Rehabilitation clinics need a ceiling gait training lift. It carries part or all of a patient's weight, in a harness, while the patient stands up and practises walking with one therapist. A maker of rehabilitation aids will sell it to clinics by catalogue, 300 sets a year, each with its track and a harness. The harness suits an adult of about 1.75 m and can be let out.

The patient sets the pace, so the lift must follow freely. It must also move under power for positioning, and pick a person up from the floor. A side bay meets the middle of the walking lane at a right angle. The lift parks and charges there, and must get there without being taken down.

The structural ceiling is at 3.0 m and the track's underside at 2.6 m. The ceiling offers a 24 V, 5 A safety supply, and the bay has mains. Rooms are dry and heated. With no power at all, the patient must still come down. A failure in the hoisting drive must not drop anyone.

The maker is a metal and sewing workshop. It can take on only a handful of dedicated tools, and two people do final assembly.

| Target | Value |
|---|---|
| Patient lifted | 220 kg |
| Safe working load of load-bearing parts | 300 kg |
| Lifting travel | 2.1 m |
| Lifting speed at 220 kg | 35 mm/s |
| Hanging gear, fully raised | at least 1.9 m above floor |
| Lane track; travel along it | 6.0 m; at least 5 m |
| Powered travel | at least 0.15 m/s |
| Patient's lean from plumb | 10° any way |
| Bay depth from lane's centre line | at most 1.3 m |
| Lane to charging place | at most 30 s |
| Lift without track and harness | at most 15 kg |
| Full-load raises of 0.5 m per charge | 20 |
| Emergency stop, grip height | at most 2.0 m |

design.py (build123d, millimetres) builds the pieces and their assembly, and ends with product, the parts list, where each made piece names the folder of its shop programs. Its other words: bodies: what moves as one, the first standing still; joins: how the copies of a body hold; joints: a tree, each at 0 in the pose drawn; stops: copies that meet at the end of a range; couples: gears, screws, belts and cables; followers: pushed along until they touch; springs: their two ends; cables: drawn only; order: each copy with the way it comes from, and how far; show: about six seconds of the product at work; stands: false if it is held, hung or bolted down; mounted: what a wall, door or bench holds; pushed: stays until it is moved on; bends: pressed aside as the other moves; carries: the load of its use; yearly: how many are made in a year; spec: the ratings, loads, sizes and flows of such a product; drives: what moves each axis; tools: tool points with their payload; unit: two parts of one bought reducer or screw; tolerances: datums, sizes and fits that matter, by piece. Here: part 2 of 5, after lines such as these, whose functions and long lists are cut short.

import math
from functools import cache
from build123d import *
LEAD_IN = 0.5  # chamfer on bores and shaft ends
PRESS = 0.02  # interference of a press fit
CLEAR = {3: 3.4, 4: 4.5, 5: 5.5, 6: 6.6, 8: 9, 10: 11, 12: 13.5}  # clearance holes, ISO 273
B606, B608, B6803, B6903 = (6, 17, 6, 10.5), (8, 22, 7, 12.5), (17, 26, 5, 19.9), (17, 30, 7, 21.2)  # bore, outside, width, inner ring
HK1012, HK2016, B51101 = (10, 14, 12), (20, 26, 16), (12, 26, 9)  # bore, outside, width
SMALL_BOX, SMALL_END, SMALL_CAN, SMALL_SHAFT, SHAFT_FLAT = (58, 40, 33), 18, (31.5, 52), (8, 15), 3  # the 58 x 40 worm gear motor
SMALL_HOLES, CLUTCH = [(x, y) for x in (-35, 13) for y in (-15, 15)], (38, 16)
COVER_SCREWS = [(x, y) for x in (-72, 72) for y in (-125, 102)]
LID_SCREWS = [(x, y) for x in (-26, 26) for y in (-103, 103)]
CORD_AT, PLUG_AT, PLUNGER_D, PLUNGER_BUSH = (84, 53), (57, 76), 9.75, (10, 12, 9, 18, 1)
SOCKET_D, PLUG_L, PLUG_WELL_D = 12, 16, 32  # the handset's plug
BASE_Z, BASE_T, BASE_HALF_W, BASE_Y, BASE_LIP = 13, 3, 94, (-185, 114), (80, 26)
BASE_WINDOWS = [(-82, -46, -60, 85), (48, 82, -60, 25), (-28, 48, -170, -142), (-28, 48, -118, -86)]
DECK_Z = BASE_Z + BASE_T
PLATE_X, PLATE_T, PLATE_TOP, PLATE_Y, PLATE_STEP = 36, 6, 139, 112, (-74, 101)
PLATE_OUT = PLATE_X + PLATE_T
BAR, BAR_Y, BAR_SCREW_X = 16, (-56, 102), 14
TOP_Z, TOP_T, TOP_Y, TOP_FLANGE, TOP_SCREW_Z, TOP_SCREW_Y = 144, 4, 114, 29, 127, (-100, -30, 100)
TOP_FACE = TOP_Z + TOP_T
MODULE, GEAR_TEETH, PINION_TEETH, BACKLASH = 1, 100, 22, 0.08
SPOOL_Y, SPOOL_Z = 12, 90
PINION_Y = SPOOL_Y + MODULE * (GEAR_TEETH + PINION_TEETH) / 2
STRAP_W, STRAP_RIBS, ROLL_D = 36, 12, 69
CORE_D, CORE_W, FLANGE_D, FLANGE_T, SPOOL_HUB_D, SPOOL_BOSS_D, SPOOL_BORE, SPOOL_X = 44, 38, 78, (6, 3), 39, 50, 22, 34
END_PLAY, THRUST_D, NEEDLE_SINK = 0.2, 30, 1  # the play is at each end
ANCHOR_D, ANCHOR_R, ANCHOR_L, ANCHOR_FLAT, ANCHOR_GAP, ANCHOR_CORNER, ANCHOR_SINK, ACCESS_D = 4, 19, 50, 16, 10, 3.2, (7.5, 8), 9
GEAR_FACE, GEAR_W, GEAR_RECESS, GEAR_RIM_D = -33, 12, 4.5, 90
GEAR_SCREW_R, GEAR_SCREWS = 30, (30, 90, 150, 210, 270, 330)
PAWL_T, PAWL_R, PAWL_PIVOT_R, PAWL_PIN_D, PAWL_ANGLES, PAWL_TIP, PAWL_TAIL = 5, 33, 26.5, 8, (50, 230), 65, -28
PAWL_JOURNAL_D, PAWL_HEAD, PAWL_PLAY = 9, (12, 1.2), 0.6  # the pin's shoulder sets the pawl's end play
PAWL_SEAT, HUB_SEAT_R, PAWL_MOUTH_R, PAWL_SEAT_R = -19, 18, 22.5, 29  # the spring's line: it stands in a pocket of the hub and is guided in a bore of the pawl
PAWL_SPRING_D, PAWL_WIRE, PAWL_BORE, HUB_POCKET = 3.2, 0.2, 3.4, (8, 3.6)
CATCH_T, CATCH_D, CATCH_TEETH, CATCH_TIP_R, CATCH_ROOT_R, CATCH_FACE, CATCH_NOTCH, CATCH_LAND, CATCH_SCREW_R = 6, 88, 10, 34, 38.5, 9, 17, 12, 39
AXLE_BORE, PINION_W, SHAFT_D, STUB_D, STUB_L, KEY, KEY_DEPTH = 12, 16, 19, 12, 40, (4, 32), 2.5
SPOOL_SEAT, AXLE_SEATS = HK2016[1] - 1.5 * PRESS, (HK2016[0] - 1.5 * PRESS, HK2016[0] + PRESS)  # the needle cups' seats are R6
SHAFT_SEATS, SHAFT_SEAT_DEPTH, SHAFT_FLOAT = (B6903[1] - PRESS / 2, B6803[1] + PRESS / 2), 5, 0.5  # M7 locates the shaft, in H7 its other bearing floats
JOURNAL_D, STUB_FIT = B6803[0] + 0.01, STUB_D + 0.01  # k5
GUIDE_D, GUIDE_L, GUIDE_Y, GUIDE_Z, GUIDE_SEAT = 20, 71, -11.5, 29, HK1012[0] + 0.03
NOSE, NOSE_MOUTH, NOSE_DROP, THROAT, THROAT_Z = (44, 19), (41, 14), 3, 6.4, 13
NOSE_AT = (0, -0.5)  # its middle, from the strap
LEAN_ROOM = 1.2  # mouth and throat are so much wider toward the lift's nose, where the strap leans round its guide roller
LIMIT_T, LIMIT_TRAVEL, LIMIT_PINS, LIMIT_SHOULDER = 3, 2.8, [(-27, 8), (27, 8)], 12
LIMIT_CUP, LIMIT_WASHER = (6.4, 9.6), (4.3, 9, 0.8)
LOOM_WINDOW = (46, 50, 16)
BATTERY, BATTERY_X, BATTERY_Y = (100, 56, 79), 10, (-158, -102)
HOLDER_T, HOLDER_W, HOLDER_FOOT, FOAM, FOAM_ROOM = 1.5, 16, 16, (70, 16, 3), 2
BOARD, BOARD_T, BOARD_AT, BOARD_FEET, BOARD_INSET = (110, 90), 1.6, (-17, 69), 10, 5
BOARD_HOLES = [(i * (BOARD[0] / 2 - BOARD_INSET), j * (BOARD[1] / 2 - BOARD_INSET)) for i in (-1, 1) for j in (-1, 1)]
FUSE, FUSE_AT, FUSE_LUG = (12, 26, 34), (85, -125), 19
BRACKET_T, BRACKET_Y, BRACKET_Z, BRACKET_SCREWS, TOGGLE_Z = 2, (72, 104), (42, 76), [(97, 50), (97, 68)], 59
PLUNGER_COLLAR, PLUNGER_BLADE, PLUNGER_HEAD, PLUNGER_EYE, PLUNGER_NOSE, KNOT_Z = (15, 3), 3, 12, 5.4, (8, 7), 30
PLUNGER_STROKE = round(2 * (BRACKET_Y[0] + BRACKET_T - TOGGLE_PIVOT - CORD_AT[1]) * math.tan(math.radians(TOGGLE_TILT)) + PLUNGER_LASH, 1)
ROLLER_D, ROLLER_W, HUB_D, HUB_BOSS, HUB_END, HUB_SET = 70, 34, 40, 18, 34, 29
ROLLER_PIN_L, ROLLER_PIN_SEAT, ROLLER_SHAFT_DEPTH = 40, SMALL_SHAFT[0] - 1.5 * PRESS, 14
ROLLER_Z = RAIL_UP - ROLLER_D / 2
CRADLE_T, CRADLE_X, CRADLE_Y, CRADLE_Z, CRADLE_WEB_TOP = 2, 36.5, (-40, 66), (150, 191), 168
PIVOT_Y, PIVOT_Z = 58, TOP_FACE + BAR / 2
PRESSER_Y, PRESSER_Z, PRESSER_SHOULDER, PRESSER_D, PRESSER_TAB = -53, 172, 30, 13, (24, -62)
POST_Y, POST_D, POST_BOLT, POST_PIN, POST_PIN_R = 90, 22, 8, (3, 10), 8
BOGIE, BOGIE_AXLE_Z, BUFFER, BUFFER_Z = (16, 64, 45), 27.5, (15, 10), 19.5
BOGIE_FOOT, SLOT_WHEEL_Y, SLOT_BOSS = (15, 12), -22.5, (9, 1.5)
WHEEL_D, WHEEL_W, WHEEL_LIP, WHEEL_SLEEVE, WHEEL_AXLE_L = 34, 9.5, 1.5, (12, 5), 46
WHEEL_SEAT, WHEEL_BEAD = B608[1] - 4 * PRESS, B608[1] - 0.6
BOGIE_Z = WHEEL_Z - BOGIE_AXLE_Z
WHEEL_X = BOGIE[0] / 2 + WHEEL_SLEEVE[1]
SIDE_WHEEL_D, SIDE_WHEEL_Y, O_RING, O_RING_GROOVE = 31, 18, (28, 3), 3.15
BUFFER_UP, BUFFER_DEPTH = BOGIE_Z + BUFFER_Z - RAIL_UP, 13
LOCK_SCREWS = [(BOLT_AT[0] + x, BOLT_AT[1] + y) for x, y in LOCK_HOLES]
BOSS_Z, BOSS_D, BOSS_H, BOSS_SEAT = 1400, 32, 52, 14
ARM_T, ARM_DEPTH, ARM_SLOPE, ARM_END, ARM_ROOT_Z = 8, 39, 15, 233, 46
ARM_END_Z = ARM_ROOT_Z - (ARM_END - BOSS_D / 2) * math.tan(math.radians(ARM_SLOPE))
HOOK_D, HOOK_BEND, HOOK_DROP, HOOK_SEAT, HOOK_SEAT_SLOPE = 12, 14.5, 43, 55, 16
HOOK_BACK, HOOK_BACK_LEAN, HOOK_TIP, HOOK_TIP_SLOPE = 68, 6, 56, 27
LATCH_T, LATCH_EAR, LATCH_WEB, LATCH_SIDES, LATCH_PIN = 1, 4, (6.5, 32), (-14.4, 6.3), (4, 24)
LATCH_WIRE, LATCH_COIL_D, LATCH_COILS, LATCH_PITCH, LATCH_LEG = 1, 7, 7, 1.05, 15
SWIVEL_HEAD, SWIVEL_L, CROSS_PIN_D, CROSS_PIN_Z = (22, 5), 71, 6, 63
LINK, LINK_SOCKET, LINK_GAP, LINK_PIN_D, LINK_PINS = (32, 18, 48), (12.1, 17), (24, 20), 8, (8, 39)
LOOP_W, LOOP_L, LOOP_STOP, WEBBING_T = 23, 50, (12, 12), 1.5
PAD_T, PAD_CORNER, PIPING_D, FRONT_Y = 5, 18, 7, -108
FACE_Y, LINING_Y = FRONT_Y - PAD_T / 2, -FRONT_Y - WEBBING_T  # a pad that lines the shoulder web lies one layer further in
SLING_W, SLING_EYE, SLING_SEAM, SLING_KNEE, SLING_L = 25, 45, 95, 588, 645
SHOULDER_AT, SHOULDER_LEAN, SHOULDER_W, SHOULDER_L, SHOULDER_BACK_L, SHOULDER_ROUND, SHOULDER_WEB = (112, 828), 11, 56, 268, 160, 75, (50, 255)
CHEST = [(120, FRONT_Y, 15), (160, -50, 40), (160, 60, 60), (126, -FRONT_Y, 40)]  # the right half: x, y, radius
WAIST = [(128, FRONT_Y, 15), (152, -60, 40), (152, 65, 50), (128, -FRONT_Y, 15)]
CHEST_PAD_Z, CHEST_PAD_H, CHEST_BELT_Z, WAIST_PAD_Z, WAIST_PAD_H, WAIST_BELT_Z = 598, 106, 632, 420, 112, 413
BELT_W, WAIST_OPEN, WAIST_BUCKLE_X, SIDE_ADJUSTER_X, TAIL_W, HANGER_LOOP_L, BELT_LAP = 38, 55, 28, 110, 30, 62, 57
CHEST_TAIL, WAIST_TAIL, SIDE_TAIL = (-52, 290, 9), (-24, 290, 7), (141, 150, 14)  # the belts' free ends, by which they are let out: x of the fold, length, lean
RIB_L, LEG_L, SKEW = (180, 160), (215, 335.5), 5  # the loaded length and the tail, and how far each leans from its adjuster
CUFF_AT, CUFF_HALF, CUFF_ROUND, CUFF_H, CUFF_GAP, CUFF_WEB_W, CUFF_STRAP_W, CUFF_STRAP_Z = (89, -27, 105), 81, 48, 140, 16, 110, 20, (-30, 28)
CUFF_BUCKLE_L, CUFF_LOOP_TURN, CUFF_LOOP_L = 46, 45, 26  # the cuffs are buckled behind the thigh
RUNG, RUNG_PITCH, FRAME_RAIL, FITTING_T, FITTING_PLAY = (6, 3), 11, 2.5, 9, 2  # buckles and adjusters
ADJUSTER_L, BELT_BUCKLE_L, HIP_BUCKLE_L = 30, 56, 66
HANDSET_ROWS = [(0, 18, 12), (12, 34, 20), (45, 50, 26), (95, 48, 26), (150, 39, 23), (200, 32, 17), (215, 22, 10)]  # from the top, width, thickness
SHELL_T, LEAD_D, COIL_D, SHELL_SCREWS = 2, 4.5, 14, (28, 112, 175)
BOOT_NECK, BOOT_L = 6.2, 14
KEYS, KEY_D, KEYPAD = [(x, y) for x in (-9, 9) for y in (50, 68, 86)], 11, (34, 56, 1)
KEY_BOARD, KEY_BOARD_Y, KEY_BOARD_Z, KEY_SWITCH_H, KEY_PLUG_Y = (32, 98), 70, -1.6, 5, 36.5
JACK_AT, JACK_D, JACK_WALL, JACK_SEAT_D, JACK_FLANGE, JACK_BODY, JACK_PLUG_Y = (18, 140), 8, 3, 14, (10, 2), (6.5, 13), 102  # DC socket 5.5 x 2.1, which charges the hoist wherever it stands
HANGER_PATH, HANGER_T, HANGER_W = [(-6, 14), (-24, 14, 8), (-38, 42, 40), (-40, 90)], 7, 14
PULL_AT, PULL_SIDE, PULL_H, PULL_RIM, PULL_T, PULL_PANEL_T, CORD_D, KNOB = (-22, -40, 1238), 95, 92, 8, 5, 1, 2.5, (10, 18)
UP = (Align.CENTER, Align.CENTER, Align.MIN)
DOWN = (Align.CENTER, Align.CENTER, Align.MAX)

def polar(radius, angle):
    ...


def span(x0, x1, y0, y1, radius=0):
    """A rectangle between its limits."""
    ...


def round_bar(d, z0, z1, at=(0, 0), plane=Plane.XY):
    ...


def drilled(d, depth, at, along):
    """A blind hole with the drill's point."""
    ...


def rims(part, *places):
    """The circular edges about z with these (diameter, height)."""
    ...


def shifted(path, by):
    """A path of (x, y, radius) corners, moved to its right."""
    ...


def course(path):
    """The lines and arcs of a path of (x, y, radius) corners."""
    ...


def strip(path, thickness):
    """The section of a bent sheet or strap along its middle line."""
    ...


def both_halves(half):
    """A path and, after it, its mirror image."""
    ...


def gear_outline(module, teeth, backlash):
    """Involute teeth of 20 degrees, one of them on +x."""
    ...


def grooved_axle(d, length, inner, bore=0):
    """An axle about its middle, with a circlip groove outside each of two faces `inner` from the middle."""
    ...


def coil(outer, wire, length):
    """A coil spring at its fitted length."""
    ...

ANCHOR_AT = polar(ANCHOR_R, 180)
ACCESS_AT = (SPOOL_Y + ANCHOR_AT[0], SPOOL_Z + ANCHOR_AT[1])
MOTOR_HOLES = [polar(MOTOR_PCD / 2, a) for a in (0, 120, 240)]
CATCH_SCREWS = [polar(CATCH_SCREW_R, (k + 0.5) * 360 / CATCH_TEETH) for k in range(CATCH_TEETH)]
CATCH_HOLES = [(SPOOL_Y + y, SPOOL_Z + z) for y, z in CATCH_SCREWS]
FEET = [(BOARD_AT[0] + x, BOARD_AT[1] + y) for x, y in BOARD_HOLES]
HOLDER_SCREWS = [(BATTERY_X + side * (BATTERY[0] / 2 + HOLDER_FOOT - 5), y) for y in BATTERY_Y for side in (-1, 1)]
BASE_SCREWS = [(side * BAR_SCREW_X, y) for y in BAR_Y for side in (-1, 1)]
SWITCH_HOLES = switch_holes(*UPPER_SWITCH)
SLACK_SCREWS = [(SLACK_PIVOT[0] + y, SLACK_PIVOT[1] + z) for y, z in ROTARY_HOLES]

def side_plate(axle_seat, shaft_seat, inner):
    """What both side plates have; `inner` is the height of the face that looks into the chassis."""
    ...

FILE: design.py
def make_motor_plate():
    with BuildPart() as plate:
        add(side_plate(AXLE_SEATS[0], SHAFT_SEATS[0], PLATE_T))  # bearing 6903
        with Locations(*[(PINION_Y + y, SPOOL_Z + z, PLATE_T) for y, z in MOTOR_HOLES]):
            CounterSinkHole(CLEAR[6] / 2, 6.75, counter_sink_angle=90)
        with Locations(*[Location((*at, 0), (180, 0, 0)) for at in CATCH_HOLES]):
            CounterSinkHole(CLEAR[5] / 2, 5.6, counter_sink_angle=90)
    return plate.part


def make_board_plate():
    with BuildPart() as plate:
        add(side_plate(AXLE_SEATS[1], SHAFT_SEATS[1], 0))  # bearing 6803
        with Locations(LOOM_WINDOW[:2]):
            Hole(LOOM_WINDOW[2] / 2)
        with Locations(*SWITCH_HOLES):
            Hole(CLEAR[3] / 2)
        with Locations(*SLACK_SCREWS):
            Hole(5 / 2)  # M5
        with Locations(*FEET):
            Hole(3 / 2)  # M3
        with Locations(*BRACKET_SCREWS):
            Hole(4 / 2)  # M4
        with Locations(ACCESS_AT):
            Hole(ACCESS_D / 2)  # the anchor bolt comes out here, and through the control board, when the strap is changed
    return plate.part


SPACER_DEPTH = 15


def make_spacer_bar():
    """Ties the side plates; a third one is the pivot of the travel drive."""
    with BuildPart() as bar:
        Box(2 * PLATE_X, BAR, BAR)
        for side in (-1, 1):
            add(drilled(5, SPACER_DEPTH, (side * PLATE_X, 0, 0), (-side, 0, 0)), mode=Mode.SUBTRACT)  # M5
        with Locations((-BAR_SCREW_X, 0), (BAR_SCREW_X, 0)):
            Hole(4 / 2)  # M4
    return bar.part


def make_top_plate():
    side, top = PLATE_OUT + TOP_T / 2, TOP_T / 2
    with BuildPart() as plate:
        extrude(Plane.XZ * strip(both_halves([(side, TOP_T - TOP_FLANGE), (side, top, 1.5 * TOP_T)]), TOP_T), TOP_Y, both=True)
        with BuildSketch():
            RectangleRounded(ROLLER_W + 4, 0.85 * ROLLER_D, 4)
            with Locations((0, -POST_Y), (0, POST_Y)):
                Circle(CLEAR[POST_BOLT] / 2)
            with Locations((-BAR_SCREW_X, PIVOT_Y), (BAR_SCREW_X, PIVOT_Y), *LOCK_SCREWS):
                Circle(CLEAR[4] / 2)
            with Locations((0, -POST_Y - POST_PIN_R), (0, POST_Y + POST_PIN_R)):
                Circle(POST_PIN[0] / 2)
            with Locations((0, PRESSER_Y)):
                Circle(5 / 2)  # M5
            with Locations(*LID_SCREWS):
                Circle(4 / 2)  # M4
        extrude(amount=TOP_T, mode=Mode.SUBTRACT)
        with BuildSketch(Plane.YZ):
            with Locations(*[(y, TOP_SCREW_Z - TOP_Z) for y in TOP_SCREW_Y]):
                Circle(CLEAR[6] / 2)
        extrude(amount=2 * side, both=True, mode=Mode.SUBTRACT)
    return plate.part


LIP_Y = BASE_Y[0] - BASE_T  # the lip's inner face


def make_base_plate():
    """The lip at its nose holds the batteries back against the side plates."""
    with BuildPart() as plate:
        with BuildSketch() as outline:
            add(span(-BASE_HALF_W, BASE_HALF_W, *BASE_Y))
            chamfer(outline.vertices().group_by(Axis.Y)[0], 36)
            chamfer(outline.vertices().group_by(Axis.Y)[-1], 10)
            fillet(outline.vertices(), 8)
            with Locations(NOSE_AT):
                RectangleRounded(NOSE[0] + 1, NOSE[1] + 1, 3, mode=Mode.SUBTRACT)
            for window in BASE_WINDOWS:
                add(span(*window, 8), mode=Mode.SUBTRACT)
            for at, d in ((CORD_AT, PLUNGER_BUSH[1]), (PLUG_AT, SOCKET_D + 0.2)):
                with Locations(at):
                    Circle(d / 2, mode=Mode.SUBTRACT)
            with Locations(*BASE_SCREWS):
                Circle(CLEAR[4] / 2, mode=Mode.SUBTRACT)
            with Locations(*COVER_SCREWS, *HOLDER_SCREWS):
                Circle(5.4 / 2, mode=Mode.SUBTRACT)  # clinch nuts M4
            with Locations(*LIMIT_PINS, (FUSE_AT[0], FUSE_AT[1] + FUSE_LUG)):
                Circle(3 / 2, mode=Mode.SUBTRACT)  # M3
        extrude(amount=BASE_T)
        lip = strip([(BASE_Y[0] + 5, BASE_T / 2), (LIP_Y - BASE_T / 2, BASE_T / 2, 1.5 * BASE_T), (LIP_Y - BASE_T / 2, BASE_LIP[1])], BASE_T)
        extrude(Plane.YZ * lip, BASE_LIP[0] / 2, both=True)
    return plate.part


def make_battery_strap():
    side, top = BATTERY[0] / 2 + HOLDER_T / 2 + 0.3, BATTERY[2] + FOAM_ROOM + HOLDER_T / 2
    foot = BATTERY[0] / 2 + HOLDER_FOOT
    with BuildPart() as strap:
        path = both_halves([(foot, HOLDER_T / 2), (side, HOLDER_T / 2, 1.5 * HOLDER_T), (side, top, 1.5 * HOLDER_T)])
        extrude(Plane.XZ * strip(path, HOLDER_T), HOLDER_W / 2, both=True)
        with Locations((5 - foot, 0), (foot - 5, 0)):
            Hole(CLEAR[4] / 2)
    return strap.part


def make_switch_bracket():
    """A wing on the board plate for the emergency switch."""
    t, (front, back), (low, top), toggle = BRACKET_T, BRACKET_Y, BRACKET_Z, CORD_AT[0] - PLATE_OUT
    with BuildPart() as bracket:
        extrude(Plane.XY.offset(low) * strip([(toggle + 12, front + t / 2), (t / 2, front + t / 2, 1.5 * t), (t / 2, back)], t), top - low)
        add(round_bar(12.2, -front - t, -front, (toggle, TOGGLE_Z), Plane.XZ), mode=Mode.SUBTRACT)
        for at in BRACKET_SCREWS:
            add(round_bar(CLEAR[4], 0, t, at, Plane.YZ), mode=Mode.SUBTRACT)
    return bracket.part


def make_stop_plunger():
    """The cord pulls it out of the bottom cover and a finger pushes it back; its eye throws the emergency switch, its collar and nose are the stops."""
    eye, wing = TOGGLE_Z + PLUNGER_STROKE / 2, BRACKET_Z[0]
    with BuildPart() as plunger:
        Cylinder(PLUNGER_D / 2, eye - PLUNGER_HEAD / 2 - 2, align=UP)
        with Locations((0, 0, DECK_Z + PLUNGER_BUSH[4] + PLUNGER_STROKE)):
            Cylinder(PLUNGER_COLLAR[0] / 2, PLUNGER_COLLAR[1], align=UP)
        with Locations((0, 0, wing)):
            Box(PLUNGER_NOSE[0], BRACKET_Y[0] + 2 * BRACKET_T - CORD_AT[1], PLUNGER_NOSE[1], align=(Align.CENTER, Align.MIN, Align.MAX))
        with BuildSketch(Plane.XZ):
            add(span(-PLUNGER_HEAD / 2, PLUNGER_HEAD / 2, wing, eye + PLUNGER_HEAD / 2, 3))
            with Locations((0, eye)):
                Circle(PLUNGER_EYE / 2, mode=Mode.SUBTRACT)
        extrude(amount=PLUNGER_BLADE / 2, both=True)
        add(round_bar(CORD_D + 0.5, 0, KNOT_Z), mode=Mode.SUBTRACT)
        add(round_bar(2.2 * CORD_D, -PLUNGER_D, PLUNGER_D, (0, KNOT_Z), Plane.XZ), mode=Mode.SUBTRACT)  # room for the knot
        chamfer(rims(plunger, (PLUNGER_D, 0), (CORD_D + 0.5, 0)), LEAD_IN)
    return plunger.part


LIMIT_ROOM = LIMIT_SHOULDER - LIMIT_WASHER[2] - LIMIT_T


def make_limit_plate():
    """The strap's way out, with rounded edges and room for 10 degrees of swing along the rail. The strap's sewn stop lifts its throat against two springs
    until their cups meet the washers, and its tongue works the upper switch."""
    mouth, throat = -DECK_Z - NOSE_DROP, THROAT_Z - DECK_Z
    with BuildPart() as plate:
        with BuildSketch(Plane.XY.offset(mouth)):
            with Locations(NOSE_AT):
                RectangleRounded(*NOSE, 2.5)
        extrude(amount=-mouth)
        with BuildSketch():
            add(span(1 - PLATE_X, PLATE_X - 1, THROAT / 2 + 1, 15, 2))
            add(span(PLATE_X - 11, PLATE_X - 1, 8, 26, 2))
        extrude(amount=LIMIT_T)
        with BuildSketch(Plane.XY.offset(LIMIT_T)):
            with Locations(*LIMIT_PINS):
                Circle(LIMIT_CUP[1] / 2)
                Circle(LIMIT_CUP[0] / 2, mode=Mode.SUBTRACT)
        extrude(amount=LIMIT_ROOM - LIMIT_TRAVEL)
        with Locations(*LIMIT_PINS):
            Hole(2.2)
        with BuildSketch(Plane.YZ) as way_out:
            add(span(-NOSE_MOUTH[1] / 2 - LEAN_ROOM, NOSE_MOUTH[1] / 2, mouth, throat))
            add(span(-THROAT / 2 - LEAN_ROOM, THROAT / 2, throat, 0))
            fillet(way_out.vertices().group_by(Axis.Y)[1], 1.8)
        extrude(amount=NOSE_MOUTH[0] / 2, both=True, mode=Mode.SUBTRACT)
        fillet(plate.faces().sort_by(Axis.Z)[0].inner_wires()[0].edges(), 0.8)
    return plate.part


# ---------------------------------------------------------------- Winch. The spool's pieces share an axis along z from its middle.
SPOOL_FACE = -CORE_W / 2 - FLANGE_T[0]
WEB_FACE = GEAR_FACE + GEAR_RECESS
PAWL_Z = WEB_FACE - (PAWL_T + PAWL_PLAY) / 2
PAWL_PIVOTS = [polar(PAWL_PIVOT_R, a) for a in PAWL_ANGLES]
HUB_POCKET_R = HUB_SEAT_R + math.sqrt(HUB_POCKET[0] ** 2 - PAWL_SPRING_D**2) / 2  # the middle of the pocket's round floor


def make_spool():
    with BuildPart() as spool:
        add(round_bar(CORE_D, SPOOL_FACE, CORE_W / 2))
        add(round_bar(FLANGE_D - 0.04, SPOOL_FACE, -CORE_W / 2))
        add(round_bar(FLANGE_D - 0.04, CORE_W / 2, CORE_W / 2 + FLANGE_T[1]))
        add(round_bar(SPOOL_BOSS_D, CORE_W / 2, SPOOL_X))
        Hole(SPOOL_BORE / 2)
        with Locations((0, 0, SPOOL_FACE), (0, 0, SPOOL_X)):
            Cylinder(SPOOL_SEAT / 2, 2 * (HK2016[2] + NEEDLE_SINK), mode=Mode.SUBTRACT)  # needle bearings HK2016
        chamfer(rims(spool, (SPOOL_SEAT, SPOOL_X), (SPOOL_SEAT, SPOOL_FACE), (SPOOL_BOSS_D, SPOOL_X), (FLANGE_D - 0.04, SPOOL_FACE)), LEAD_IN)
        with BuildSketch(Plane.YZ.offset(-ANCHOR_FLAT)):
            RectangleRounded(ANCHOR_GAP, CORE_W - 1, ANCHOR_CORNER)  # sinks the strap's loop
        extrude(amount=-CORE_D, mode=Mode.SUBTRACT)
        for d, z0, z1 in ((ANCHOR_D, SPOOL_FACE, 0), (CLEAR[ANCHOR_D], 0, SPOOL_X), (ANCHOR_SINK[0], SPOOL_X - ANCHOR_SINK[1], SPOOL_X)):  # M4 anchor bolt
            add(round_bar(d, z0, z1, ANCHOR_AT), mode=Mode.SUBTRACT)
        for d, at in [*[(4, polar(GEAR_SCREW_R, a)) for a in GEAR_SCREWS], *[(PAWL_PIN_D, at) for at in PAWL_PIVOTS]]:  # M4; H7
            add(round_bar(d, SPOOL_FACE, -CORE_W / 2, at), mode=Mode.SUBTRACT)
    return spool.part


def gear_blank():
    """A plain collar guides the strap and keeps the chamfered teeth 2 back from its way and 4 from the travel drive's tyre."""
    tips, inner = MODULE * (GEAR_TEETH + 2), -CORE_W / 2
    with BuildPart() as blank:
        add(round_bar(SPOOL_HUB_D, -SPOOL_X, GEAR_FACE))
        add(round_bar(tips, GEAR_FACE, GEAR_FACE + GEAR_W))
        add(round_bar(GEAR_RIM_D, GEAR_FACE + GEAR_W, inner))
        add(round_bar(FLANGE_D, SPOOL_FACE, inner), mode=Mode.SUBTRACT)  # pilot for the spool
        Hole(SPOOL_BORE / 2)
        chamfer(rims(blank, (SPOOL_BORE, -SPOOL_X), (FLANGE_D, inner), (GEAR_RIM_D, inner), (tips, GEAR_FACE), (tips, GEAR_FACE + GEAR_W)), LEAD_IN)
    return blank.part


def make_spool_gear():
    with BuildPart() as gear:
        add(gear_blank())
        extrude(gear_outline(MODULE, GEAR_TEETH, BACKLASH), -PLATE_X, mode=Mode.INTERSECT)
        add(round_bar(GEAR_RIM_D, -SPOOL_X, WEB_FACE) - round_bar(SPOOL_HUB_D, -SPOOL_X, WEB_FACE), mode=Mode.SUBTRACT)  # the pawls' recess
        with Locations(*[(*polar(HUB_POCKET_R, a + PAWL_SEAT), PAWL_Z) for a in PAWL_ANGLES]):
            Cylinder(HUB_POCKET[0] / 2, HUB_POCKET[1], mode=Mode.SUBTRACT)  # seats of the pawls' springs, with a wall on both sides
        with Locations(*[Location((*polar(GEAR_SCREW_R, a), WEB_FACE), (180, 0, 0)) for a in GEAR_SCREWS]):
            CounterSinkHole(CLEAR[4] / 2, 4.5, counter_sink_angle=90)
        with Locations(*PAWL_PIVOTS):
            Hole(PAWL_PIN_D / 2)  # H7; the pawls' pins dowel the gear to the spool
    return gear.part


def make_pawl():
    """Lies on the gear's hub. If the strap runs away its point flies out into a notch of the catch ring, and it stands as a straight strut between notch and pin."""
    hub, mouth = SPOOL_HUB_D / 2, PAWL_MOUTH_R / math.cos(math.radians(PAWL_SEAT - PAWL_TAIL))
    with BuildPart() as pawl:
        with BuildSketch():
            with BuildLine():
                ThreePointArc(polar(PAWL_R, PAWL_TAIL), polar(PAWL_R, PAWL_TAIL / 2), polar(PAWL_R, 4))
                Polyline(polar(PAWL_R, 4), polar(PAWL_R - 0.5, PAWL_TIP - 8), polar(PAWL_R, PAWL_TIP), polar(PAWL_R - 5, PAWL_TIP), polar(hub, PAWL_TIP - 25))
                ThreePointArc(polar(hub, PAWL_TIP - 25), polar(hub + 0.3, 20), polar(hub + 0.8, 0))
                Polyline(polar(hub + 0.8, 0), polar(mouth, 2 * PAWL_SEAT - PAWL_TAIL), polar(mouth, PAWL_TAIL), polar(PAWL_R, PAWL_TAIL))
            make_face()
            with Locations((PAWL_PIVOT_R, 0)):
                Circle(PAWL_JOURNAL_D / 2 + 0.1, mode=Mode.SUBTRACT)
        extrude(amount=PAWL_T)
        add(drilled(PAWL_BORE, PAWL_SEAT_R - PAWL_MOUTH_R, (*polar(PAWL_MOUTH_R, PAWL_SEAT), PAWL_T / 2), (*polar(1, PAWL_SEAT), 0)), mode=Mode.SUBTRACT)
    return pawl.part


def make_catch_ring():
    """An inside ratchet on the motor plate, with a screw behind each tooth."""
    teeth = [CATCH_FACE + k * 360 / CATCH_TEETH for k in range(CATCH_TEETH)]
    with BuildPart() as ring:
        with BuildSketch():
            Circle(CATCH_D / 2)
            Polygon(*[polar(r, tooth + a) for tooth in teeth for r, a in ((CATCH_ROOT_R, -CATCH_NOTCH), (CATCH_ROOT_R, 0), (CATCH_TIP_R, 0), (CATCH_TIP_R, CATCH_LAND))], align=None, mode=Mode.SUBTRACT)
        extrude(amount=CATCH_T)
        with Locations(*CATCH_SCREWS):
            Hole(5 / 2)  # M5
    return ring.part


def make_pawl_pin():
    """Pressed in until its shoulder, at z = 0, stands on the gear's web."""
    length = -CORE_W / 2 - WEB_FACE - LEAD_IN
    with BuildPart() as pin:
        Cylinder((PAWL_PIN_D + PRESS) / 2, length, align=UP)
        Cylinder(PAWL_JOURNAL_D / 2, PAWL_T + PAWL_PLAY, align=DOWN)
        with Locations((0, 0, -PAWL_T - PAWL_PLAY)):
            Cylinder(PAWL_HEAD[0] / 2, PAWL_HEAD[1], align=DOWN)
        chamfer(rims(pin, (PAWL_PIN_D + PRESS, length)), LEAD_IN)
    return pin.part


def make_pawl_spring():
    return coil(PAWL_SPRING_D, PAWL_WIRE, PAWL_SEAT_R - HUB_SEAT_R)


def make_limit_spring():
    return coil(5.6, 0.5, LIMIT_ROOM)


def make_spool_axle():
    return grooved_axle(HK2016[0], 2 * PLATE_OUT + 8, PLATE_OUT + END_PLAY, AXLE_BORE)


def make_axle_ring():
    """A thrust washer between a side plate and the spool."""
    with BuildPart() as ring:
        Cylinder(THRUST_D / 2, PLATE_X - SPOOL_X - END_PLAY, align=UP)
        Hole(HK2016[0] / 2 + 0.1)
    return ring.part


STUB_END = -PLATE_OUT - STUB_L
KEY_Z = STUB_END + 3 + KEY[1] / 2
SHOULDERS_AT = (B6903[2] - SHAFT_SEAT_DEPTH - PLATE_X, PLATE_X + SHAFT_SEAT_DEPTH - B6803[2] - SHAFT_FLOAT)
PINION_FACE = SHOULDERS_AT[0] + 0.5


def make_pinion_shaft():
    end = PLATE_OUT - LEAD_IN
    with BuildPart() as shaft:
        add(round_bar(STUB_FIT, STUB_END, 0))
        add(round_bar(JOURNAL_D, -PLATE_OUT, end))
        add(round_bar(SHAFT_D, *SHOULDERS_AT))
        chamfer(rims(shaft, (STUB_FIT, STUB_END), (JOURNAL_D, -PLATE_OUT), (JOURNAL_D, end)), LEAD_IN)
        extrude(Plane.XY.offset(PINION_FACE) * gear_outline(MODULE, PINION_TEETH, BACKLASH), PINION_W)
        with BuildSketch(Plane.YZ.offset(STUB_D / 2 - KEY_DEPTH)):
            with Locations((0, KEY_Z)):
                SlotOverall(KEY[1], KEY[0], rotation=90)  # DIN 6885
        extrude(amount=KEY[0], mode=Mode.SUBTRACT)
    return shaft.part


def make_guide_roller():
    with BuildPart() as roller:
        Cylinder(GUIDE_D / 2, GUIDE_L)
        Hole(HK1012[1] / 2 - 1)
        for end in (-1, 1):
            with Locations((0, 0, end * GUIDE_L / 2)):
                Cylinder(HK1012[1] / 2, 2 * (HK1012[2] + NEEDLE_SINK), mode=Mode.SUBTRACT)  # needle bearing HK1012, N6
        chamfer(rims(roller, *[(d, end * GUIDE_L / 2) for d in (GUIDE_D, HK1012[1]) for end in (-1, 1)]), LEAD_IN)
    return roller.part


def make_guide_axle():
    return grooved_axle(HK1012[0], 2 * PLATE_OUT + 7, PLATE_OUT + END_PLAY)


def make_control_board():
    with BuildPart() as board:
        with BuildSketch():
            RectangleRounded(*BOARD, 2)
            with Locations(*BOARD_HOLES):
                Circle(1.6, mode=Mode.SUBTRACT)
            with Locations((ACCESS_AT[0] - BOARD_AT[0], ACCESS_AT[1] - BOARD_AT[1])):
                Circle(ACCESS_D / 2, mode=Mode.SUBTRACT)
        extrude(amount=BOARD_T)
    return board.part


# ---------------------------------------------------------------- Travel drive and trolley
DRIVE_SCREWS = [(-x, ROLLER_Z + y) for x, y in SMALL_HOLES]


def cheek_scrap():
    """What is cut from the corners of both cheeks, and the hole for their pivot."""
    t, (front, back), top = CRADLE_T, CRADLE_Y, CRADLE_Z[1]
    with BuildSketch(Plane.YZ) as scrap:
        Polygon((front - t, CRADLE_WEB_TOP), (front + 4 * t, CRADLE_WEB_TOP), (-SMALL_END, top), (front - t, top), align=None)
        Polygon((SMALL_BOX[0] - SMALL_END, top), (back, CRADLE_WEB_TOP), (back, top), align=None)
        with Locations((PIVOT_Y, PIVOT_Z)):
            Circle(3.1)
    return scrap.sketch


def make_cradle():
    """Swings about the pivot bar; a spring under its tab presses the roller against the rail."""
    t, (front, back), (low, top) = CRADLE_T, CRADLE_Y, CRADLE_Z
    side = CRADLE_X + t / 2
    with BuildPart() as cradle:
        extrude(Plane.XY.offset(low) * strip([(side, back), (side, front + t / 2, 1.5 * t), (-side - 1.5 * t, front + t / 2)], t), top - low)
        extrude(cheek_scrap(), 2 * side, both=True, mode=Mode.SUBTRACT)
        tab = strip([(front + t / 2, low), (front + t / 2, PRESSER_Z + t / 2, 1.5 * t), (PRESSER_TAB[1], PRESSER_Z + t / 2)], t)
        extrude(Plane.YZ * tab, PRESSER_TAB[0] / 2, both=True)
        add(round_bar(7.5, low, top, (0, PRESSER_Y)), mode=Mode.SUBTRACT)
        for d, at in [(14, (0, ROLLER_Z)), *[(CLEAR[4], at) for at in DRIVE_SCREWS]]:
            add(round_bar(d, 0, 2 * side, at, Plane.YZ), mode=Mode.SUBTRACT)
    return cradle.part


def make_cradle_cheek():
    """Welded to the cradle's web; it bears the roller's free end."""
    with BuildPart() as cheek:
        with BuildSketch(Plane.YZ.offset(-CRADLE_X)):
            add(span(CRADLE_Y[0] + CRADLE_T, CRADLE_Y[1], *CRADLE_Z))
            for d, at in [(10, (0, ROLLER_Z)), *[(6, at) for at in DRIVE_SCREWS]]:  # the bush's seat, ways in for the driver
                with Locations(at):
                    Circle(d / 2, mode=Mode.SUBTRACT)
        extrude(amount=-CRADLE_T)
        extrude(cheek_scrap(), 2 * CRADLE_X, both=True, mode=Mode.SUBTRACT)
    return cheek.part


def make_cradle_spring():
    return coil(PRESSER_D, 1.8, PRESSER_Z - TOP_FACE)


def make_roller_hub():
    with BuildPart() as hub:
        Cylinder(HUB_BOSS / 2, HUB_END, align=UP)
        Cylinder(HUB_D / 2, ROLLER_W)
        Hole(ROLLER_PIN_SEAT / 2)  # the pin is pressed in
        add(round_bar(SMALL_SHAFT[0], HUB_END - ROLLER_SHAFT_DEPTH, HUB_END), mode=Mode.SUBTRACT)
        chamfer(rims(hub, (HUB_D, ROLLER_W / 2), (HUB_D, -ROLLER_W / 2), (SMALL_SHAFT[0], HUB_END), (ROLLER_PIN_SEAT, -ROLLER_W / 2)), LEAD_IN)
        add(round_bar(4, 0, HUB_BOSS, (0, HUB_SET), Plane.YZ), mode=Mode.SUBTRACT)  # M4 set screw
    return hub.part


def make_roller_tyre():
    with BuildPart() as tyre:
        Cylinder(ROLLER_D / 2, ROLLER_W)
        Hole(HUB_D / 2)
    return tyre.part


POST_L, POST_PIN_DEPTH = BOGIE_Z - TOP_FACE, 6


def make_post():
    """A spring pin in each end keeps the bogie square to the top plate."""
    with BuildPart() as post:
        Cylinder(POST_D / 2, POST_L, align=UP)
        Hole(POST_BOLT / 2 + 0.25)
        chamfer(rims(post, (POST_D, POST_L), (POST_D, 0)), LEAD_IN)
        for z, inward in ((0, 1), (POST_L, -1)):
            add(drilled(POST_PIN[0], POST_PIN_DEPTH, (0, POST_PIN_R, z), (0, 0, inward)), mode=Mode.SUBTRACT)
    return post.part


BOGIE_DEPTH, SIDE_WHEEL_DEPTH, SLOT_WHEEL_DEPTH, SLOT_BOSS_Z = 19, 17, 13.5, BOGIE_FOOT[1] - SLOT_BOSS[1]


def bogie_foot():
    with BuildSketch() as foot:
        with Locations((0, POST_PIN_R / 2)):
            SlotCenterToCenter(POST_PIN_R, BOGIE_FOOT[0], rotation=90)
    return foot.sketch


def make_bogie():
    """Only its round-nosed foot passes the rail's slot; a ball bearing beside the foot rolls on the slot's edges."""
    with BuildPart() as bogie:
        with Locations((0, 0, BOGIE_FOOT[1])):
            Box(BOGIE[0], BOGIE[1], BOGIE[2] - BOGIE_FOOT[1], align=UP)
        extrude(bogie_foot(), BOGIE_FOOT[1])
        add(round_bar(SLOT_BOSS[0], SLOT_BOSS_Z, BOGIE_FOOT[1], (0, SLOT_WHEEL_Y)))
        with Locations(Plane((-BOGIE[0] / 2, 0, BOGIE_AXLE_Z), z_dir=(-1, 0, 0))):
            CounterSinkHole((B608[0] - PRESS) / 2, B608[0] / 2 + LEAD_IN, counter_sink_angle=90)
        for side in (-1, 1):
            add(drilled(8, SIDE_WHEEL_DEPTH, (0, side * SIDE_WHEEL_Y, BOGIE[2]), (0, 0, -1)), mode=Mode.SUBTRACT)  # M8
        add(drilled(POST_BOLT, BOGIE_DEPTH, (0, 0, 0), (0, 0, 1)), mode=Mode.SUBTRACT)  # M8
        add(drilled(POST_PIN[0], POST_PIN_DEPTH, (0, POST_PIN_R, 0), (0, 0, 1)), mode=Mode.SUBTRACT)
        add(drilled(B606[0], SLOT_WHEEL_DEPTH, (0, SLOT_WHEEL_Y, SLOT_BOSS_Z), (0, 0, 1)), mode=Mode.SUBTRACT)  # M6
        add(drilled(4, BUFFER_DEPTH, (0, BOGIE[1] / 2, BUFFER_Z), (0, -1, 0)), mode=Mode.SUBTRACT)  # M4
    return bogie.part


def make_wheel_axle():
    return grooved_axle(B608[0], WHEEL_AXLE_L, WHEEL_X + B608[2])


def wheel(d):
    """A cap for a 608 bearing, which snaps past a bead and stands on z = 0 against the cap's lip."""
    with BuildPart() as cap:
        add(round_bar(d, -WHEEL_LIP, WHEEL_W - WHEEL_LIP))
        Hole(B608[1] / 2 - 1.5)
        Cylinder(WHEEL_BEAD / 2, WHEEL_W, align=UP, mode=Mode.SUBTRACT)
        Cylinder(WHEEL_SEAT / 2, B608[2], align=UP, mode=Mode.SUBTRACT)
        chamfer(rims(cap, (d, -WHEEL_LIP), (d, WHEEL_W - WHEEL_LIP), (WHEEL_BEAD, WHEEL_W - WHEEL_LIP)), LEAD_IN)
    return cap.part


def make_load_wheel():
    return wheel(WHEEL_D)

def make_guide_wheel():
    with BuildPart() as cap:
        add(wheel(SIDE_WHEEL_D))
        with BuildSketch(Plane.XZ):
            with Locations((SIDE_WHEEL_D / 2, B608[2] / 2)):
                Rectangle(SIDE_WHEEL_D - O_RING[0], O_RING_GROOVE)
        revolve(axis=Axis.Z, mode=Mode.SUBTRACT)
    return cap.part


# ---------------------------------------------------------------- Spreader bar
def make_boss():
    with BuildPart() as boss:
        Cylinder(BOSS_D / 2, BOSS_H, align=UP)
        Hole(B51101[0] / 2 + 0.25)
        Cylinder(B51101[1] / 2 + 0.15, BOSS_SEAT, align=UP, mode=Mode.SUBTRACT)  # thrust bearing 51101
        chamfer(rims(boss, (BOSS_D, 0), (BOSS_D, BOSS_H), (B51101[1] + 0.3, 0)), LEAD_IN)
    return boss.part


def make_arm():
    drop = ARM_DEPTH / math.cos(math.radians(ARM_SLOPE))
    with BuildPart() as arm:
        with BuildSketch(Plane.XZ):
            Polygon((BOSS_D / 2, ARM_ROOT_Z - drop), (ARM_END, ARM_END_Z - drop), (ARM_END, ARM_END_Z), (BOSS_D / 2, ARM_ROOT_Z), align=None)
        extrude(amount=ARM_T / 2, both=True)
    return arm.part


def hook_path():
    """Down the arm's end, across as the strap's seat, up the back and in to the tip."""
    points = [Vector(ARM_END + HOOK_D / 2, ARM_END_Z)]
    for length, angle in ((HOOK_DROP, -90), (HOOK_SEAT, -HOOK_SEAT_SLOPE), (HOOK_BACK, 90 + HOOK_BACK_LEAN), (HOOK_TIP, 180 - HOOK_TIP_SLOPE)):
        points.append(points[-1] + Vector(*polar(length, angle)))
    return [(p.X, p.Y, HOOK_BEND) for p in points]


LATCH_BACK = LATCH_EAR + 2 * LATCH_T  # from the pivot to the face that shuts on the hook's shank
LATCH_X = ARM_END + HOOK_D + LATCH_BACK
LATCH_AT = (LATCH_X, hook_path()[-1][1] - (LATCH_X - hook_path()[-1][0]) * math.tan(math.radians(HOOK_TIP_SLOPE)))


def make_hook():
    with BuildPart() as hook:
        with BuildSketch(Plane.XY.offset(ARM_END_Z)):
            with Locations((hook_path()[0][0], 0)):
                Circle(HOOK_D / 2)
        sweep(path=Plane.XZ * Wire(course(hook_path())))
        chamfer(hook.faces().filter_by(GeomType.PLANE).edges(), 1)
        add(round_bar(LATCH_PIN[0], -HOOK_D, HOOK_D, LATCH_AT, Plane.XZ), mode=Mode.SUBTRACT)
    return hook.part


def make_latch():
    """A gate about its pivot under the hook's tip: a loop swings it aside to go on, and from inside only presses it onto the shank."""
    web, (top, foot), sides = LATCH_T / 2 - LATCH_BACK, LATCH_WEB, (LATCH_SIDES[0] - LATCH_T / 2, LATCH_SIDES[1] + LATCH_T / 2)
    with BuildPart() as latch:
        channel = [(LATCH_EAR, sides[0]), *[(web, side, 1.5 * LATCH_T) for side in sides], (LATCH_EAR, sides[1])]
        extrude(Plane.XZ * strip(channel, LATCH_T), foot, both=True)
        with BuildSketch():
            with BuildLine():
                Polyline((-LATCH_EAR, 0), (-LATCH_EAR, -top), (-LATCH_BACK, -top), (-LATCH_BACK, -foot), (-1, -foot), (LATCH_EAR, -top), (LATCH_EAR, 0))
                ThreePointArc((LATCH_EAR, 0), (0, LATCH_EAR), (-LATCH_EAR, 0))
            make_face()
            Circle(LATCH_PIN[0] / 2 + 0.2, mode=Mode.SUBTRACT)
        extrude(amount=LATCH_PIN[1], both=True, mode=Mode.INTERSECT)
    return latch.part


# The latch's spring winds on from a leg that is hooked under the hook's tip to a leg that lies in the latch.
LATCH_REACH, LATCH_SKEW = math.hypot(LATCH_LEG, LATCH_COIL_D / 2), math.degrees(math.atan2(LATCH_COIL_D / 2, LATCH_LEG))
HOOKED_LEG = -HOOK_TIP_SLOPE - math.degrees(math.asin((HOOK_D + LATCH_WIRE) / 2 / LATCH_REACH)) - LATCH_SKEW
LYING_LEG = -90 - math.degrees(math.asin((LATCH_BACK - LATCH_T - LATCH_WIRE / 2) / LATCH_REACH)) + LATCH_SKEW
LATCH_WRAP = LYING_LEG - HOOKED_LEG - 180 + 360 * LATCH_COILS
LATCH_RISE, LATCH_TOE, LATCH_KNEE = LATCH_PITCH * LATCH_WRAP / 360, 17, 2 * LATCH_WIRE


def make_latch_spring():
    hooked, lying = Rot(0, 0, HOOKED_LEG) * Pos(0, LATCH_COIL_D / 2), Rot(0, 0, LYING_LEG) * Pos(0, -LATCH_COIL_D / 2, LATCH_RISE)
    with BuildPart() as spring:
        add(round_bar(LATCH_COIL_D + LATCH_WIRE + 0.04, -LATCH_WIRE / 2 - 0.02, LATCH_RISE + LATCH_WIRE / 2 + 0.02))
        Hole((LATCH_COIL_D - LATCH_WIRE) / 2 - 0.02)
        add(lying * round_bar(LATCH_WIRE, 0, LATCH_LEG, plane=Plane.YZ))
        toe = Plane.XZ * Wire(course([(0, 0), (LATCH_LEG, 0, LATCH_KNEE), (LATCH_LEG, LATCH_TOE)]))
        add(hooked * Solid.sweep(Face(Wire.make_circle(LATCH_WIRE / 2, Plane.YZ)), toe))
    return spring.part


def make_swivel_pin():
    head, shank = BOSS_SEAT - B51101[2], B51101[0] - 0.02
    with BuildPart() as pin:
        add(round_bar(SWIVEL_HEAD[0], head - SWIVEL_HEAD[1], head))
        add(round_bar(shank, head, SWIVEL_L))
        chamfer(rims(pin, (SWIVEL_HEAD[0], head - SWIVEL_HEAD[1]), (shank, SWIVEL_L)), LEAD_IN)
        add(round_bar(CROSS_PIN_D + 0.1, -shank, shank, (0, CROSS_PIN_Z), Plane.YZ), mode=Mode.SUBTRACT)
    return pin.part


def make_connector():
    """A fork for the strap's loop above a socket for the swivel pin."""
    width, thick, height = LINK
    with BuildPart() as link:
        with BuildSketch(Plane.XZ):
            add(span(-width / 2, width / 2, 0, height))
            add(span(-LINK_GAP[0] / 2, LINK_GAP[0] / 2, height - LINK_GAP[1], 2 * height, 3.5), mode=Mode.SUBTRACT)
        extrude(amount=thick / 2, both=True)
        add(drilled(*LINK_SOCKET, (0, 0, 0), (0, 0, 1)), mode=Mode.SUBTRACT)
        for d, z in zip((CROSS_PIN_D + 0.1, LINK_PIN_D + 1.5 * PRESS), LINK_PINS):
            add(round_bar(d, -width, width, (0, z), Plane.YZ), mode=Mode.SUBTRACT)
    return link.part


def make_strap_pin():
    return grooved_axle(LINK_PIN_D, LINK[0] + 6, LINK[0] / 2)


def make_strap_loop():
    """The lifting strap's end, folded to two thirds of its width and sewn back on itself round the pin; four more layers at the top are the stop that lifts the limit plate."""
    eye = LINK_PIN_D / 2 + WEBBING_T
    with BuildPart() as loop:
        with BuildSketch(Plane.YZ):
            Circle(eye)
            Polygon((-eye + 0.2, 1.5), (eye - 0.2, 1.5), (2 * WEBBING_T, 20), (2 * WEBBING_T, LOOP_L), (-2 * WEBBING_T, LOOP_L), (-2 * WEBBING_T, 20), align=None)
            add(span(-LOOP_STOP[0] / 2, LOOP_STOP[0] / 2, LOOP_L - LOOP_STOP[1], LOOP_L, 0.5))
            Circle(LINK_PIN_D / 2 + 0.1, mode=Mode.SUBTRACT)
        extrude(amount=LOOP_W / 2, both=True)
    return loop.part


def make_strap_roll():
    """The strap on the spool, with its anchor loop."""
    with BuildPart() as roll:
        with BuildSketch():
            Circle(ROLL_D / 2)
            Circle(CORE_D / 2, mode=Mode.SUBTRACT)
        extrude(amount=STRAP_W / 2, both=True)
        with BuildSketch():
            with Locations(ANCHOR_AT):
                Circle(ANCHOR_R - ANCHOR_FLAT)
                Circle(ANCHOR_D / 2, mode=Mode.SUBTRACT)
        extrude(amount=STRAP_W / 2 - 2, both=True)
    return roll.part


# ---------------------------------------------------------------- Harness
# Polyester webbing carries the wearer all the way: suspension strap, shoulder web, chest belt, rib strap, waist belt, leg strap, cuff web.
# The pads are spacer fabric and only line it.
def webbing(path, width):
    with BuildPart() as strap:
        extrude(strip(path, WEBBING_T), width / 2, both=True)
    return strap.part


def pad(path, width):
    with BuildPart() as foam:
        extrude(strip(path, PAD_T), width / 2, both=True)
        ends = [Vector(p[:2]) for p in (path[0], path[-1])]
        fillet([e for e in foam.edges() for end in ends for z in (-1, 1) if (e.center() - end - Vector(0, 0, z * width / 2)).length < 1e-3], PAD_CORNER)
    return foam.part


def over(path, layers=0):
    """The way of webbing that lies on a pad, or on so many layers on it."""
    return shifted(path, (PAD_T + WEBBING_T) / 2 + layers * WEBBING_T)


# Round the rungs of buckles and adjusters, webbing is drawn as (along, lift) from the middle of the rung's round end.
WRAP = (RUNG[1] + WEBBING_T) / 2
RUNG_CORE, LAPPED = RUNG[0] - RUNG[1], WEBBING_T + 0.05
TURN = [(-WRAP, 0), (-WRAP, 2 * WRAP)]


def sewn_eye(lap):
    """Round a rung, down onto itself, and bar-tacked."""
    return [*TURN, (RUNG[0] - WEBBING_T, 2 * WRAP), (RUNG[0] + WEBBING_T, LAPPED), (lap, LAPPED)]


def eye_rung(length):
    """Where the fixed webbing turns in a buckle or adjuster of this length, from its middle."""
    return RUNG[0] - RUNG[1] / 2 - length / 2


def ladder_rung(length):
    """Where the webbing that can be pulled tight turns."""
    return length / 2 - RUNG_PITCH - RUNG[0] + RUNG[1] / 2


def lifted(corners, start=0, way=1, level=0):
    """Corners of (along, lift) as a path in the plan; lift is toward -y."""
    return [(start + way * along, level - lift, WRAP) for along, lift in corners]


def reeved(load, tail, skew):
    """A strap through a ladder lock: the loaded length lies under the tail and traps it; the two lean apart."""
    with BuildPart() as strap:
        add(webbing(lifted([(WEBBING_T, 0), *TURN, (WEBBING_T, 2 * WRAP)]), TAIL_W))
        for length, lean, lift in ((load, skew, 0), (tail, -skew, 2 * WRAP)):
            end, half = Vector(WEBBING_T, 0) + Vector(*polar(length, lean)), Vector(*polar(TAIL_W / 2, lean + 90))
            with BuildSketch(Plane.XZ.offset(lift)):
                Polygon((WEBBING_T, TAIL_W / 2), (WEBBING_T, -TAIL_W / 2), tuple(end - half)[:2], tuple(end + half)[:2], align=None)
            extrude(amount=WEBBING_T / 2, both=True)
    return strap.part


def shoulder_path(front, back):
    return [(LINING_Y, -back), (LINING_Y, 0, SHOULDER_ROUND), (-LINING_Y, 0, SHOULDER_ROUND), (-LINING_Y, -front)]


BELT_Y = FACE_Y - WEBBING_T / 2
SHOULDER_PATH = shoulder_path(SHOULDER_L, SHOULDER_BACK_L)
CHEST_PATH = both_halves([tuple(a + 0.2 * (b - a) for a, b in zip(CHEST[0][:2], CHEST[1])), *CHEST[1:-1], (CHEST[-1][0], LINING_Y, CHEST[-1][2])])
WAIST_PATH = both_halves([(WAIST_OPEN, FRONT_Y), *WAIST])
CUFF_PATH = [(-CUFF_HALF, -CUFF_GAP / 2), *[(x * CUFF_HALF, y * CUFF_HALF, CUFF_ROUND) for x, y in ((-1, -1), (1, -1), (1, 1), (-1, 1))], (-CUFF_HALF, CUFF_GAP / 2)]


def make_suspension_strap():
    """Sewn to an eye for the hook, then down to the front and back of a shoulder web."""
    leg, seam, eye = WEBBING_T / 2 - FACE_Y, WEBBING_T / 2 + 0.05, (HOOK_D + WEBBING_T) / 2 + 0.5
    top = (HOOK_D + WEBBING_T) / 2
    return webbing(both_halves([(leg, -SLING_L), (leg, -SLING_KNEE, 40), (seam, -SLING_SEAM, 40), (seam, -SLING_EYE, 40), (eye + 1.5, top, eye - 1)]), SLING_W)


def make_shoulder_web():
    """The shoulder pad's outer face, from the chest belt at the front to the chest belt at the back."""
    return webbing(over(shoulder_path(SHOULDER_WEB[1], SHOULDER_WEB[1])), SHOULDER_WEB[0])


def make_shoulder_pad():
    return pad(SHOULDER_PATH, SHOULDER_W)


def make_chest_pad():
    return pad(CHEST_PATH, CHEST_PAD_H)


def make_waist_pad():
    return pad(WAIST_PATH, WAIST_PAD_H)


def make_thigh_cuff():
    return pad(CUFF_PATH, CUFF_H)


def crease(half, advance):
    """Half a turn of webbing about z, which climbs by `advance` on the way; `half` is half its width along z."""
    with BuildPart() as turn:
        with BuildSketch(Plane.XZ):
            with Locations((WRAP, 0)):
                Rectangle(2 * WEBBING_T, 2 * half)
        sweep(path=Edge.make_helix(2 * advance, advance, WRAP), is_frenet=True)
        add(round_bar(2 * WRAP + WEBBING_T, -2 * half, 2 * half) - round_bar(2 * WRAP - WEBBING_T, -2 * half, 2 * half), mode=Mode.INTERSECT)
    return turn.part


def fold_start(tail):
    """How far before the middle of its fold a belt's free end begins."""
    return BELT_W / 2 * math.tan(math.radians(45 - tail[2] / 2)) + WEBBING_T


def free_end(tail, lift):
    """A belt's spare length runs on outward from its ladder lock, folds over on the slant and hangs down."""
    (x, length, lean), slant = tail, 45 + tail[2] / 2
    half, advance = BELT_W / 2 / math.sin(math.radians(slant)), math.pi * WRAP / math.tan(math.radians(slant))
    tip, edge = Vector(*polar(advance, -slant)) + Vector(*polar(length, -90 - lean)), Vector(*polar(BELT_W / 2, -lean))
    face = Plane((abs(x), BELT_Y - lift, 0), (1, 0, 0), (0, -1, 0))
    with BuildPart() as end:
        with BuildSketch(face):
            Polygon((-fold_start(tail), BELT_W / 2), (-fold_start(tail), -BELT_W / 2), polar(half, -slant), polar(-half, -slant), align=None)
        with BuildSketch(face.offset(2 * WRAP)):
            Polygon(polar(advance + half, -slant), polar(advance - half, -slant), tuple(tip - edge)[:2], tuple(tip + edge)[:2], align=None)
        extrude(amount=WEBBING_T / 2, both=True)
        add(face.location * Plane((0, 0, WRAP), (0, 0, -1), (*polar(1, -slant), 0)).location * crease(half, advance))
        if x < 0:
            mirror(about=Plane.YZ, mode=Mode.REPLACE)
    return end.part


def belt_eye(x, way, layers, lap=RUNG[0] + BELT_LAP):
    """A belt's fixed end round the rung at x. It laps back toward `way` over two or three layers of webbing, and is bar-tacked through them."""
    corners = [*TURN, *[(RUNG[0] - WEBBING_T, 2 * WRAP), (RUNG[0] + WEBBING_T, 2 * WRAP + LAPPED)] * (layers - 2)]
    return lifted([*corners, (lap, corners[-1][1])], x, way, BELT_Y)


def belt_turn(x, tail, *steps):
    """A belt round the rung of a ladder lock at x, and over these steps to where its free end begins."""
    way = math.copysign(1, tail[0])
    return lifted([*TURN, *steps, (way * (tail[0] - x) - fold_start(tail), (*TURN, *steps)[-1][1])], x, way, BELT_Y)


def around(half):
    return over(both_halves([(0, FRONT_Y), *half]))[1:-1]


PAST_LOCK = RUNG_PITCH + RUNG[0]  # from the rung of a ladder lock to where the webbing is clear of it
SIDE_EYE_X, SIDE_RUNG_X = SIDE_ADJUSTER_X + eye_rung(ADJUSTER_L), SIDE_ADJUSTER_X + ladder_rung(ADJUSTER_L)


def make_chest_belt():
    """Round the wearer's back, and through an adjuster on each side."""
    with BuildPart() as belt:
        add(free_end(SIDE_TAIL, 2 * WRAP))
        mirror(about=Plane.YZ)
        add(webbing(both_halves([*belt_turn(SIDE_RUNG_X, SIDE_TAIL)[::-1], *around(CHEST)[:len(CHEST)]]), BELT_W))
    return belt.part


def make_chest_strap():
    """From the left adjuster through the ladder lock of the chest buckle; its free end lies over a hanger loop."""
    lift = 2 * WRAP + 2 * WEBBING_T
    with BuildPart() as strap:
        add(webbing([*belt_eye(-SIDE_EYE_X, 1, 2)[::-1], *belt_turn(-ladder_rung(BELT_BUCKLE_L), CHEST_TAIL, (PAST_LOCK, 2 * WRAP), (PAST_LOCK + 2 * WEBBING_T, lift))], BELT_W))
        add(free_end(CHEST_TAIL, lift))
    return strap.part


def make_short_strap():
    """A sewn ring through the right adjuster and the chest buckle."""
    buckle = -eye_rung(BELT_BUCKLE_L)
    lap = (SIDE_EYE_X - buckle + BELT_LAP) / 2
    return webbing([*belt_eye(SIDE_EYE_X, -1, 2, lap)[::-1], *belt_eye(buckle, 1, 3, lap)], BELT_W)


def make_waist_belt():
    """From an eye on its buckle, round the wearer, and back through the buckle's ladder lock."""
    with BuildPart() as belt:
        add(webbing([*belt_eye(WAIST_BUCKLE_X - eye_rung(BELT_BUCKLE_L), 1, 3)[::-1], *around(WAIST), *belt_turn(WAIST_BUCKLE_X - ladder_rung(BELT_BUCKLE_L), WAIST_TAIL)], BELT_W))
        add(free_end(WAIST_TAIL, 2 * WRAP))
    return belt.part


def make_cuff_web():
    """The cuff's outer face."""
    return webbing(over(CUFF_PATH), CUFF_WEB_W)


CUFF_STRAP_Y = -CUFF_HALF - PAD_T / 2 - 1.5 * WEBBING_T  # on the buckle's side


def make_cuff_strap():
    """Sewn to the cuff's front; it crosses the gap, passes the ladder lock of its buckle, and its spare length lies back on it."""
    inner = over([(CUFF_HALF - CUFF_ROUND, CUFF_HALF), CUFF_PATH[-2], CUFF_PATH[1], (0, -CUFF_HALF)], 1)
    turn = lifted([*TURN, (PAST_LOCK, 2 * WRAP), (PAST_LOCK + 2 * WEBBING_T, LAPPED)], -ladder_rung(CUFF_BUCKLE_L), -1, CUFF_STRAP_Y)
    corner = shifted(inner, LAPPED)[2]
    return webbing([*inner[:-1], *turn, corner, (corner[0], 0)], CUFF_STRAP_W)


def make_cuff_loop():
    """Holds a buckle on the cuff's back"""
    corner = Vector(CUFF_HALF - CUFF_ROUND + CUFF_ROUND * math.tan(math.radians(CUFF_LOOP_TURN / 2)), -CUFF_HALF)
    inner = over([(0, -CUFF_HALF), (corner.X, corner.Y, CUFF_ROUND), tuple(corner + Vector(*polar(CUFF_LOOP_L, CUFF_LOOP_TURN)))[:2]], 1)
    return webbing([*inner[:0:-1], *lifted(sewn_eye(CUFF_LOOP_L)[:-1], -eye_rung(CUFF_BUCKLE_L), 1, CUFF_STRAP_Y), *shifted(inner, LAPPED)[1:]], CUFF_STRAP_W)


def make_hanger_loop():
    """Hangs an adjuster from the chest belt, or a hip buckle from the waist belt."""
    return webbing(lifted([(HANGER_LOOP_L, 0), *sewn_eye(HANGER_LOOP_L)], way=-1), TAIL_W)


def make_left_rib_strap():
    return reeved(*RIB_L, -SKEW)


def make_right_rib_strap():
    return reeved(*RIB_L, SKEW)


def make_left_leg_strap():
    return reeved(*LEG_L, SKEW)


def make_right_leg_strap():
    return reeved(*LEG_L, -SKEW)


# ---------------------------------------------------------------- Handset and pull. The handset lies along +y from its lead, keys toward +z.
@cache
def handset_body(inset):
    with BuildPart() as body:
        for k, (y, width, thick) in enumerate(HANDSET_ROWS):
            with BuildSketch(Plane.XZ.offset(-y - inset * ((k == 0) - (k == len(HANDSET_ROWS) - 1)))):
                RectangleRounded(width - 2 * inset, thick - 2 * inset, 0.42 * thick - inset)
        loft()
    return body.part


JACK_PLANE = Plane((*JACK_AT, 0), (0, 1, 0), (1, 0, 0))


def handset_shell(keep):
    with BuildPart() as shell:
        add(handset_body(0))
        add(handset_body(SHELL_T), mode=Mode.SUBTRACT)
        for y in SHELL_SCREWS:
            add(round_bar(9, -20, 20, (0, y)) & handset_body(SHELL_T / 2))
        add(round_bar(JACK_SEAT_D, -JACK_WALL, JACK_D, plane=JACK_PLANE) & handset_body(SHELL_T / 2))
        add(round_bar(JACK_D + 0.3, -JACK_D, 0, plane=JACK_PLANE) + round_bar(JACK_FLANGE[0] + 0.6, 0, JACK_D, plane=JACK_PLANE), mode=Mode.SUBTRACT)  # the charging socket lies in the seam
        split(bisect_by=Plane.XY, keep=keep)
        add(round_bar(BOOT_NECK, -2 * SHELL_T, 1, plane=Plane.XZ), mode=Mode.SUBTRACT)  # the halves grip the lead's sleeve
    return shell.part


KEY_FLOOR = 8  # the keypad's web lies under this level


def make_handset_front():
    with BuildPart() as front:
        add(handset_shell(Keep.TOP))
        add(extrude(Pos(0, KEYS[1][1], KEY_FLOOR) * span(-KEYPAD[0] / 2, KEYPAD[0] / 2, -KEYPAD[1] / 2, KEYPAD[1] / 2, 4), 10, mode=Mode.PRIVATE) & handset_body(SHELL_T / 2))
        with Locations(*KEYS):
            Hole(KEY_D / 2 + 0.3)
        for y in SHELL_SCREWS:
            add(round_bar(2.3, 0, 7.5, (0, y)), mode=Mode.SUBTRACT)
    return front.part


def make_handset_back():
    with BuildPart() as back:
        add(handset_shell(Keep.BOTTOM))
        with BuildSketch(Plane.XY.offset(KEY_BOARD_Z)):
            with Locations((0, KEY_BOARD_Y)):
                Rectangle(KEY_BOARD[0], KEY_BOARD[1])
        extrude(amount=BOARD_T, mode=Mode.SUBTRACT)  # two posts clamp the key board
        for y in SHELL_SCREWS:
            add(round_bar(3.2, -20, 0, (0, y)), mode=Mode.SUBTRACT)
            add(round_bar(6.2, -20, -3.5, (0, y)), mode=Mode.SUBTRACT)
        add(handset_hanger(0.15), mode=Mode.SUBTRACT)
    return back.part


def handset_hanger(grow):
    with BuildPart() as hanger:
        extrude(Plane.ZY * strip(HANGER_PATH, HANGER_T + 2 * grow), HANGER_W / 2 + grow, both=True)
    return hanger.part


def make_handset_hook():
    with BuildPart() as hook:
        add(handset_hanger(0))
        fillet(hook.edges(), 2)
    return hook.part
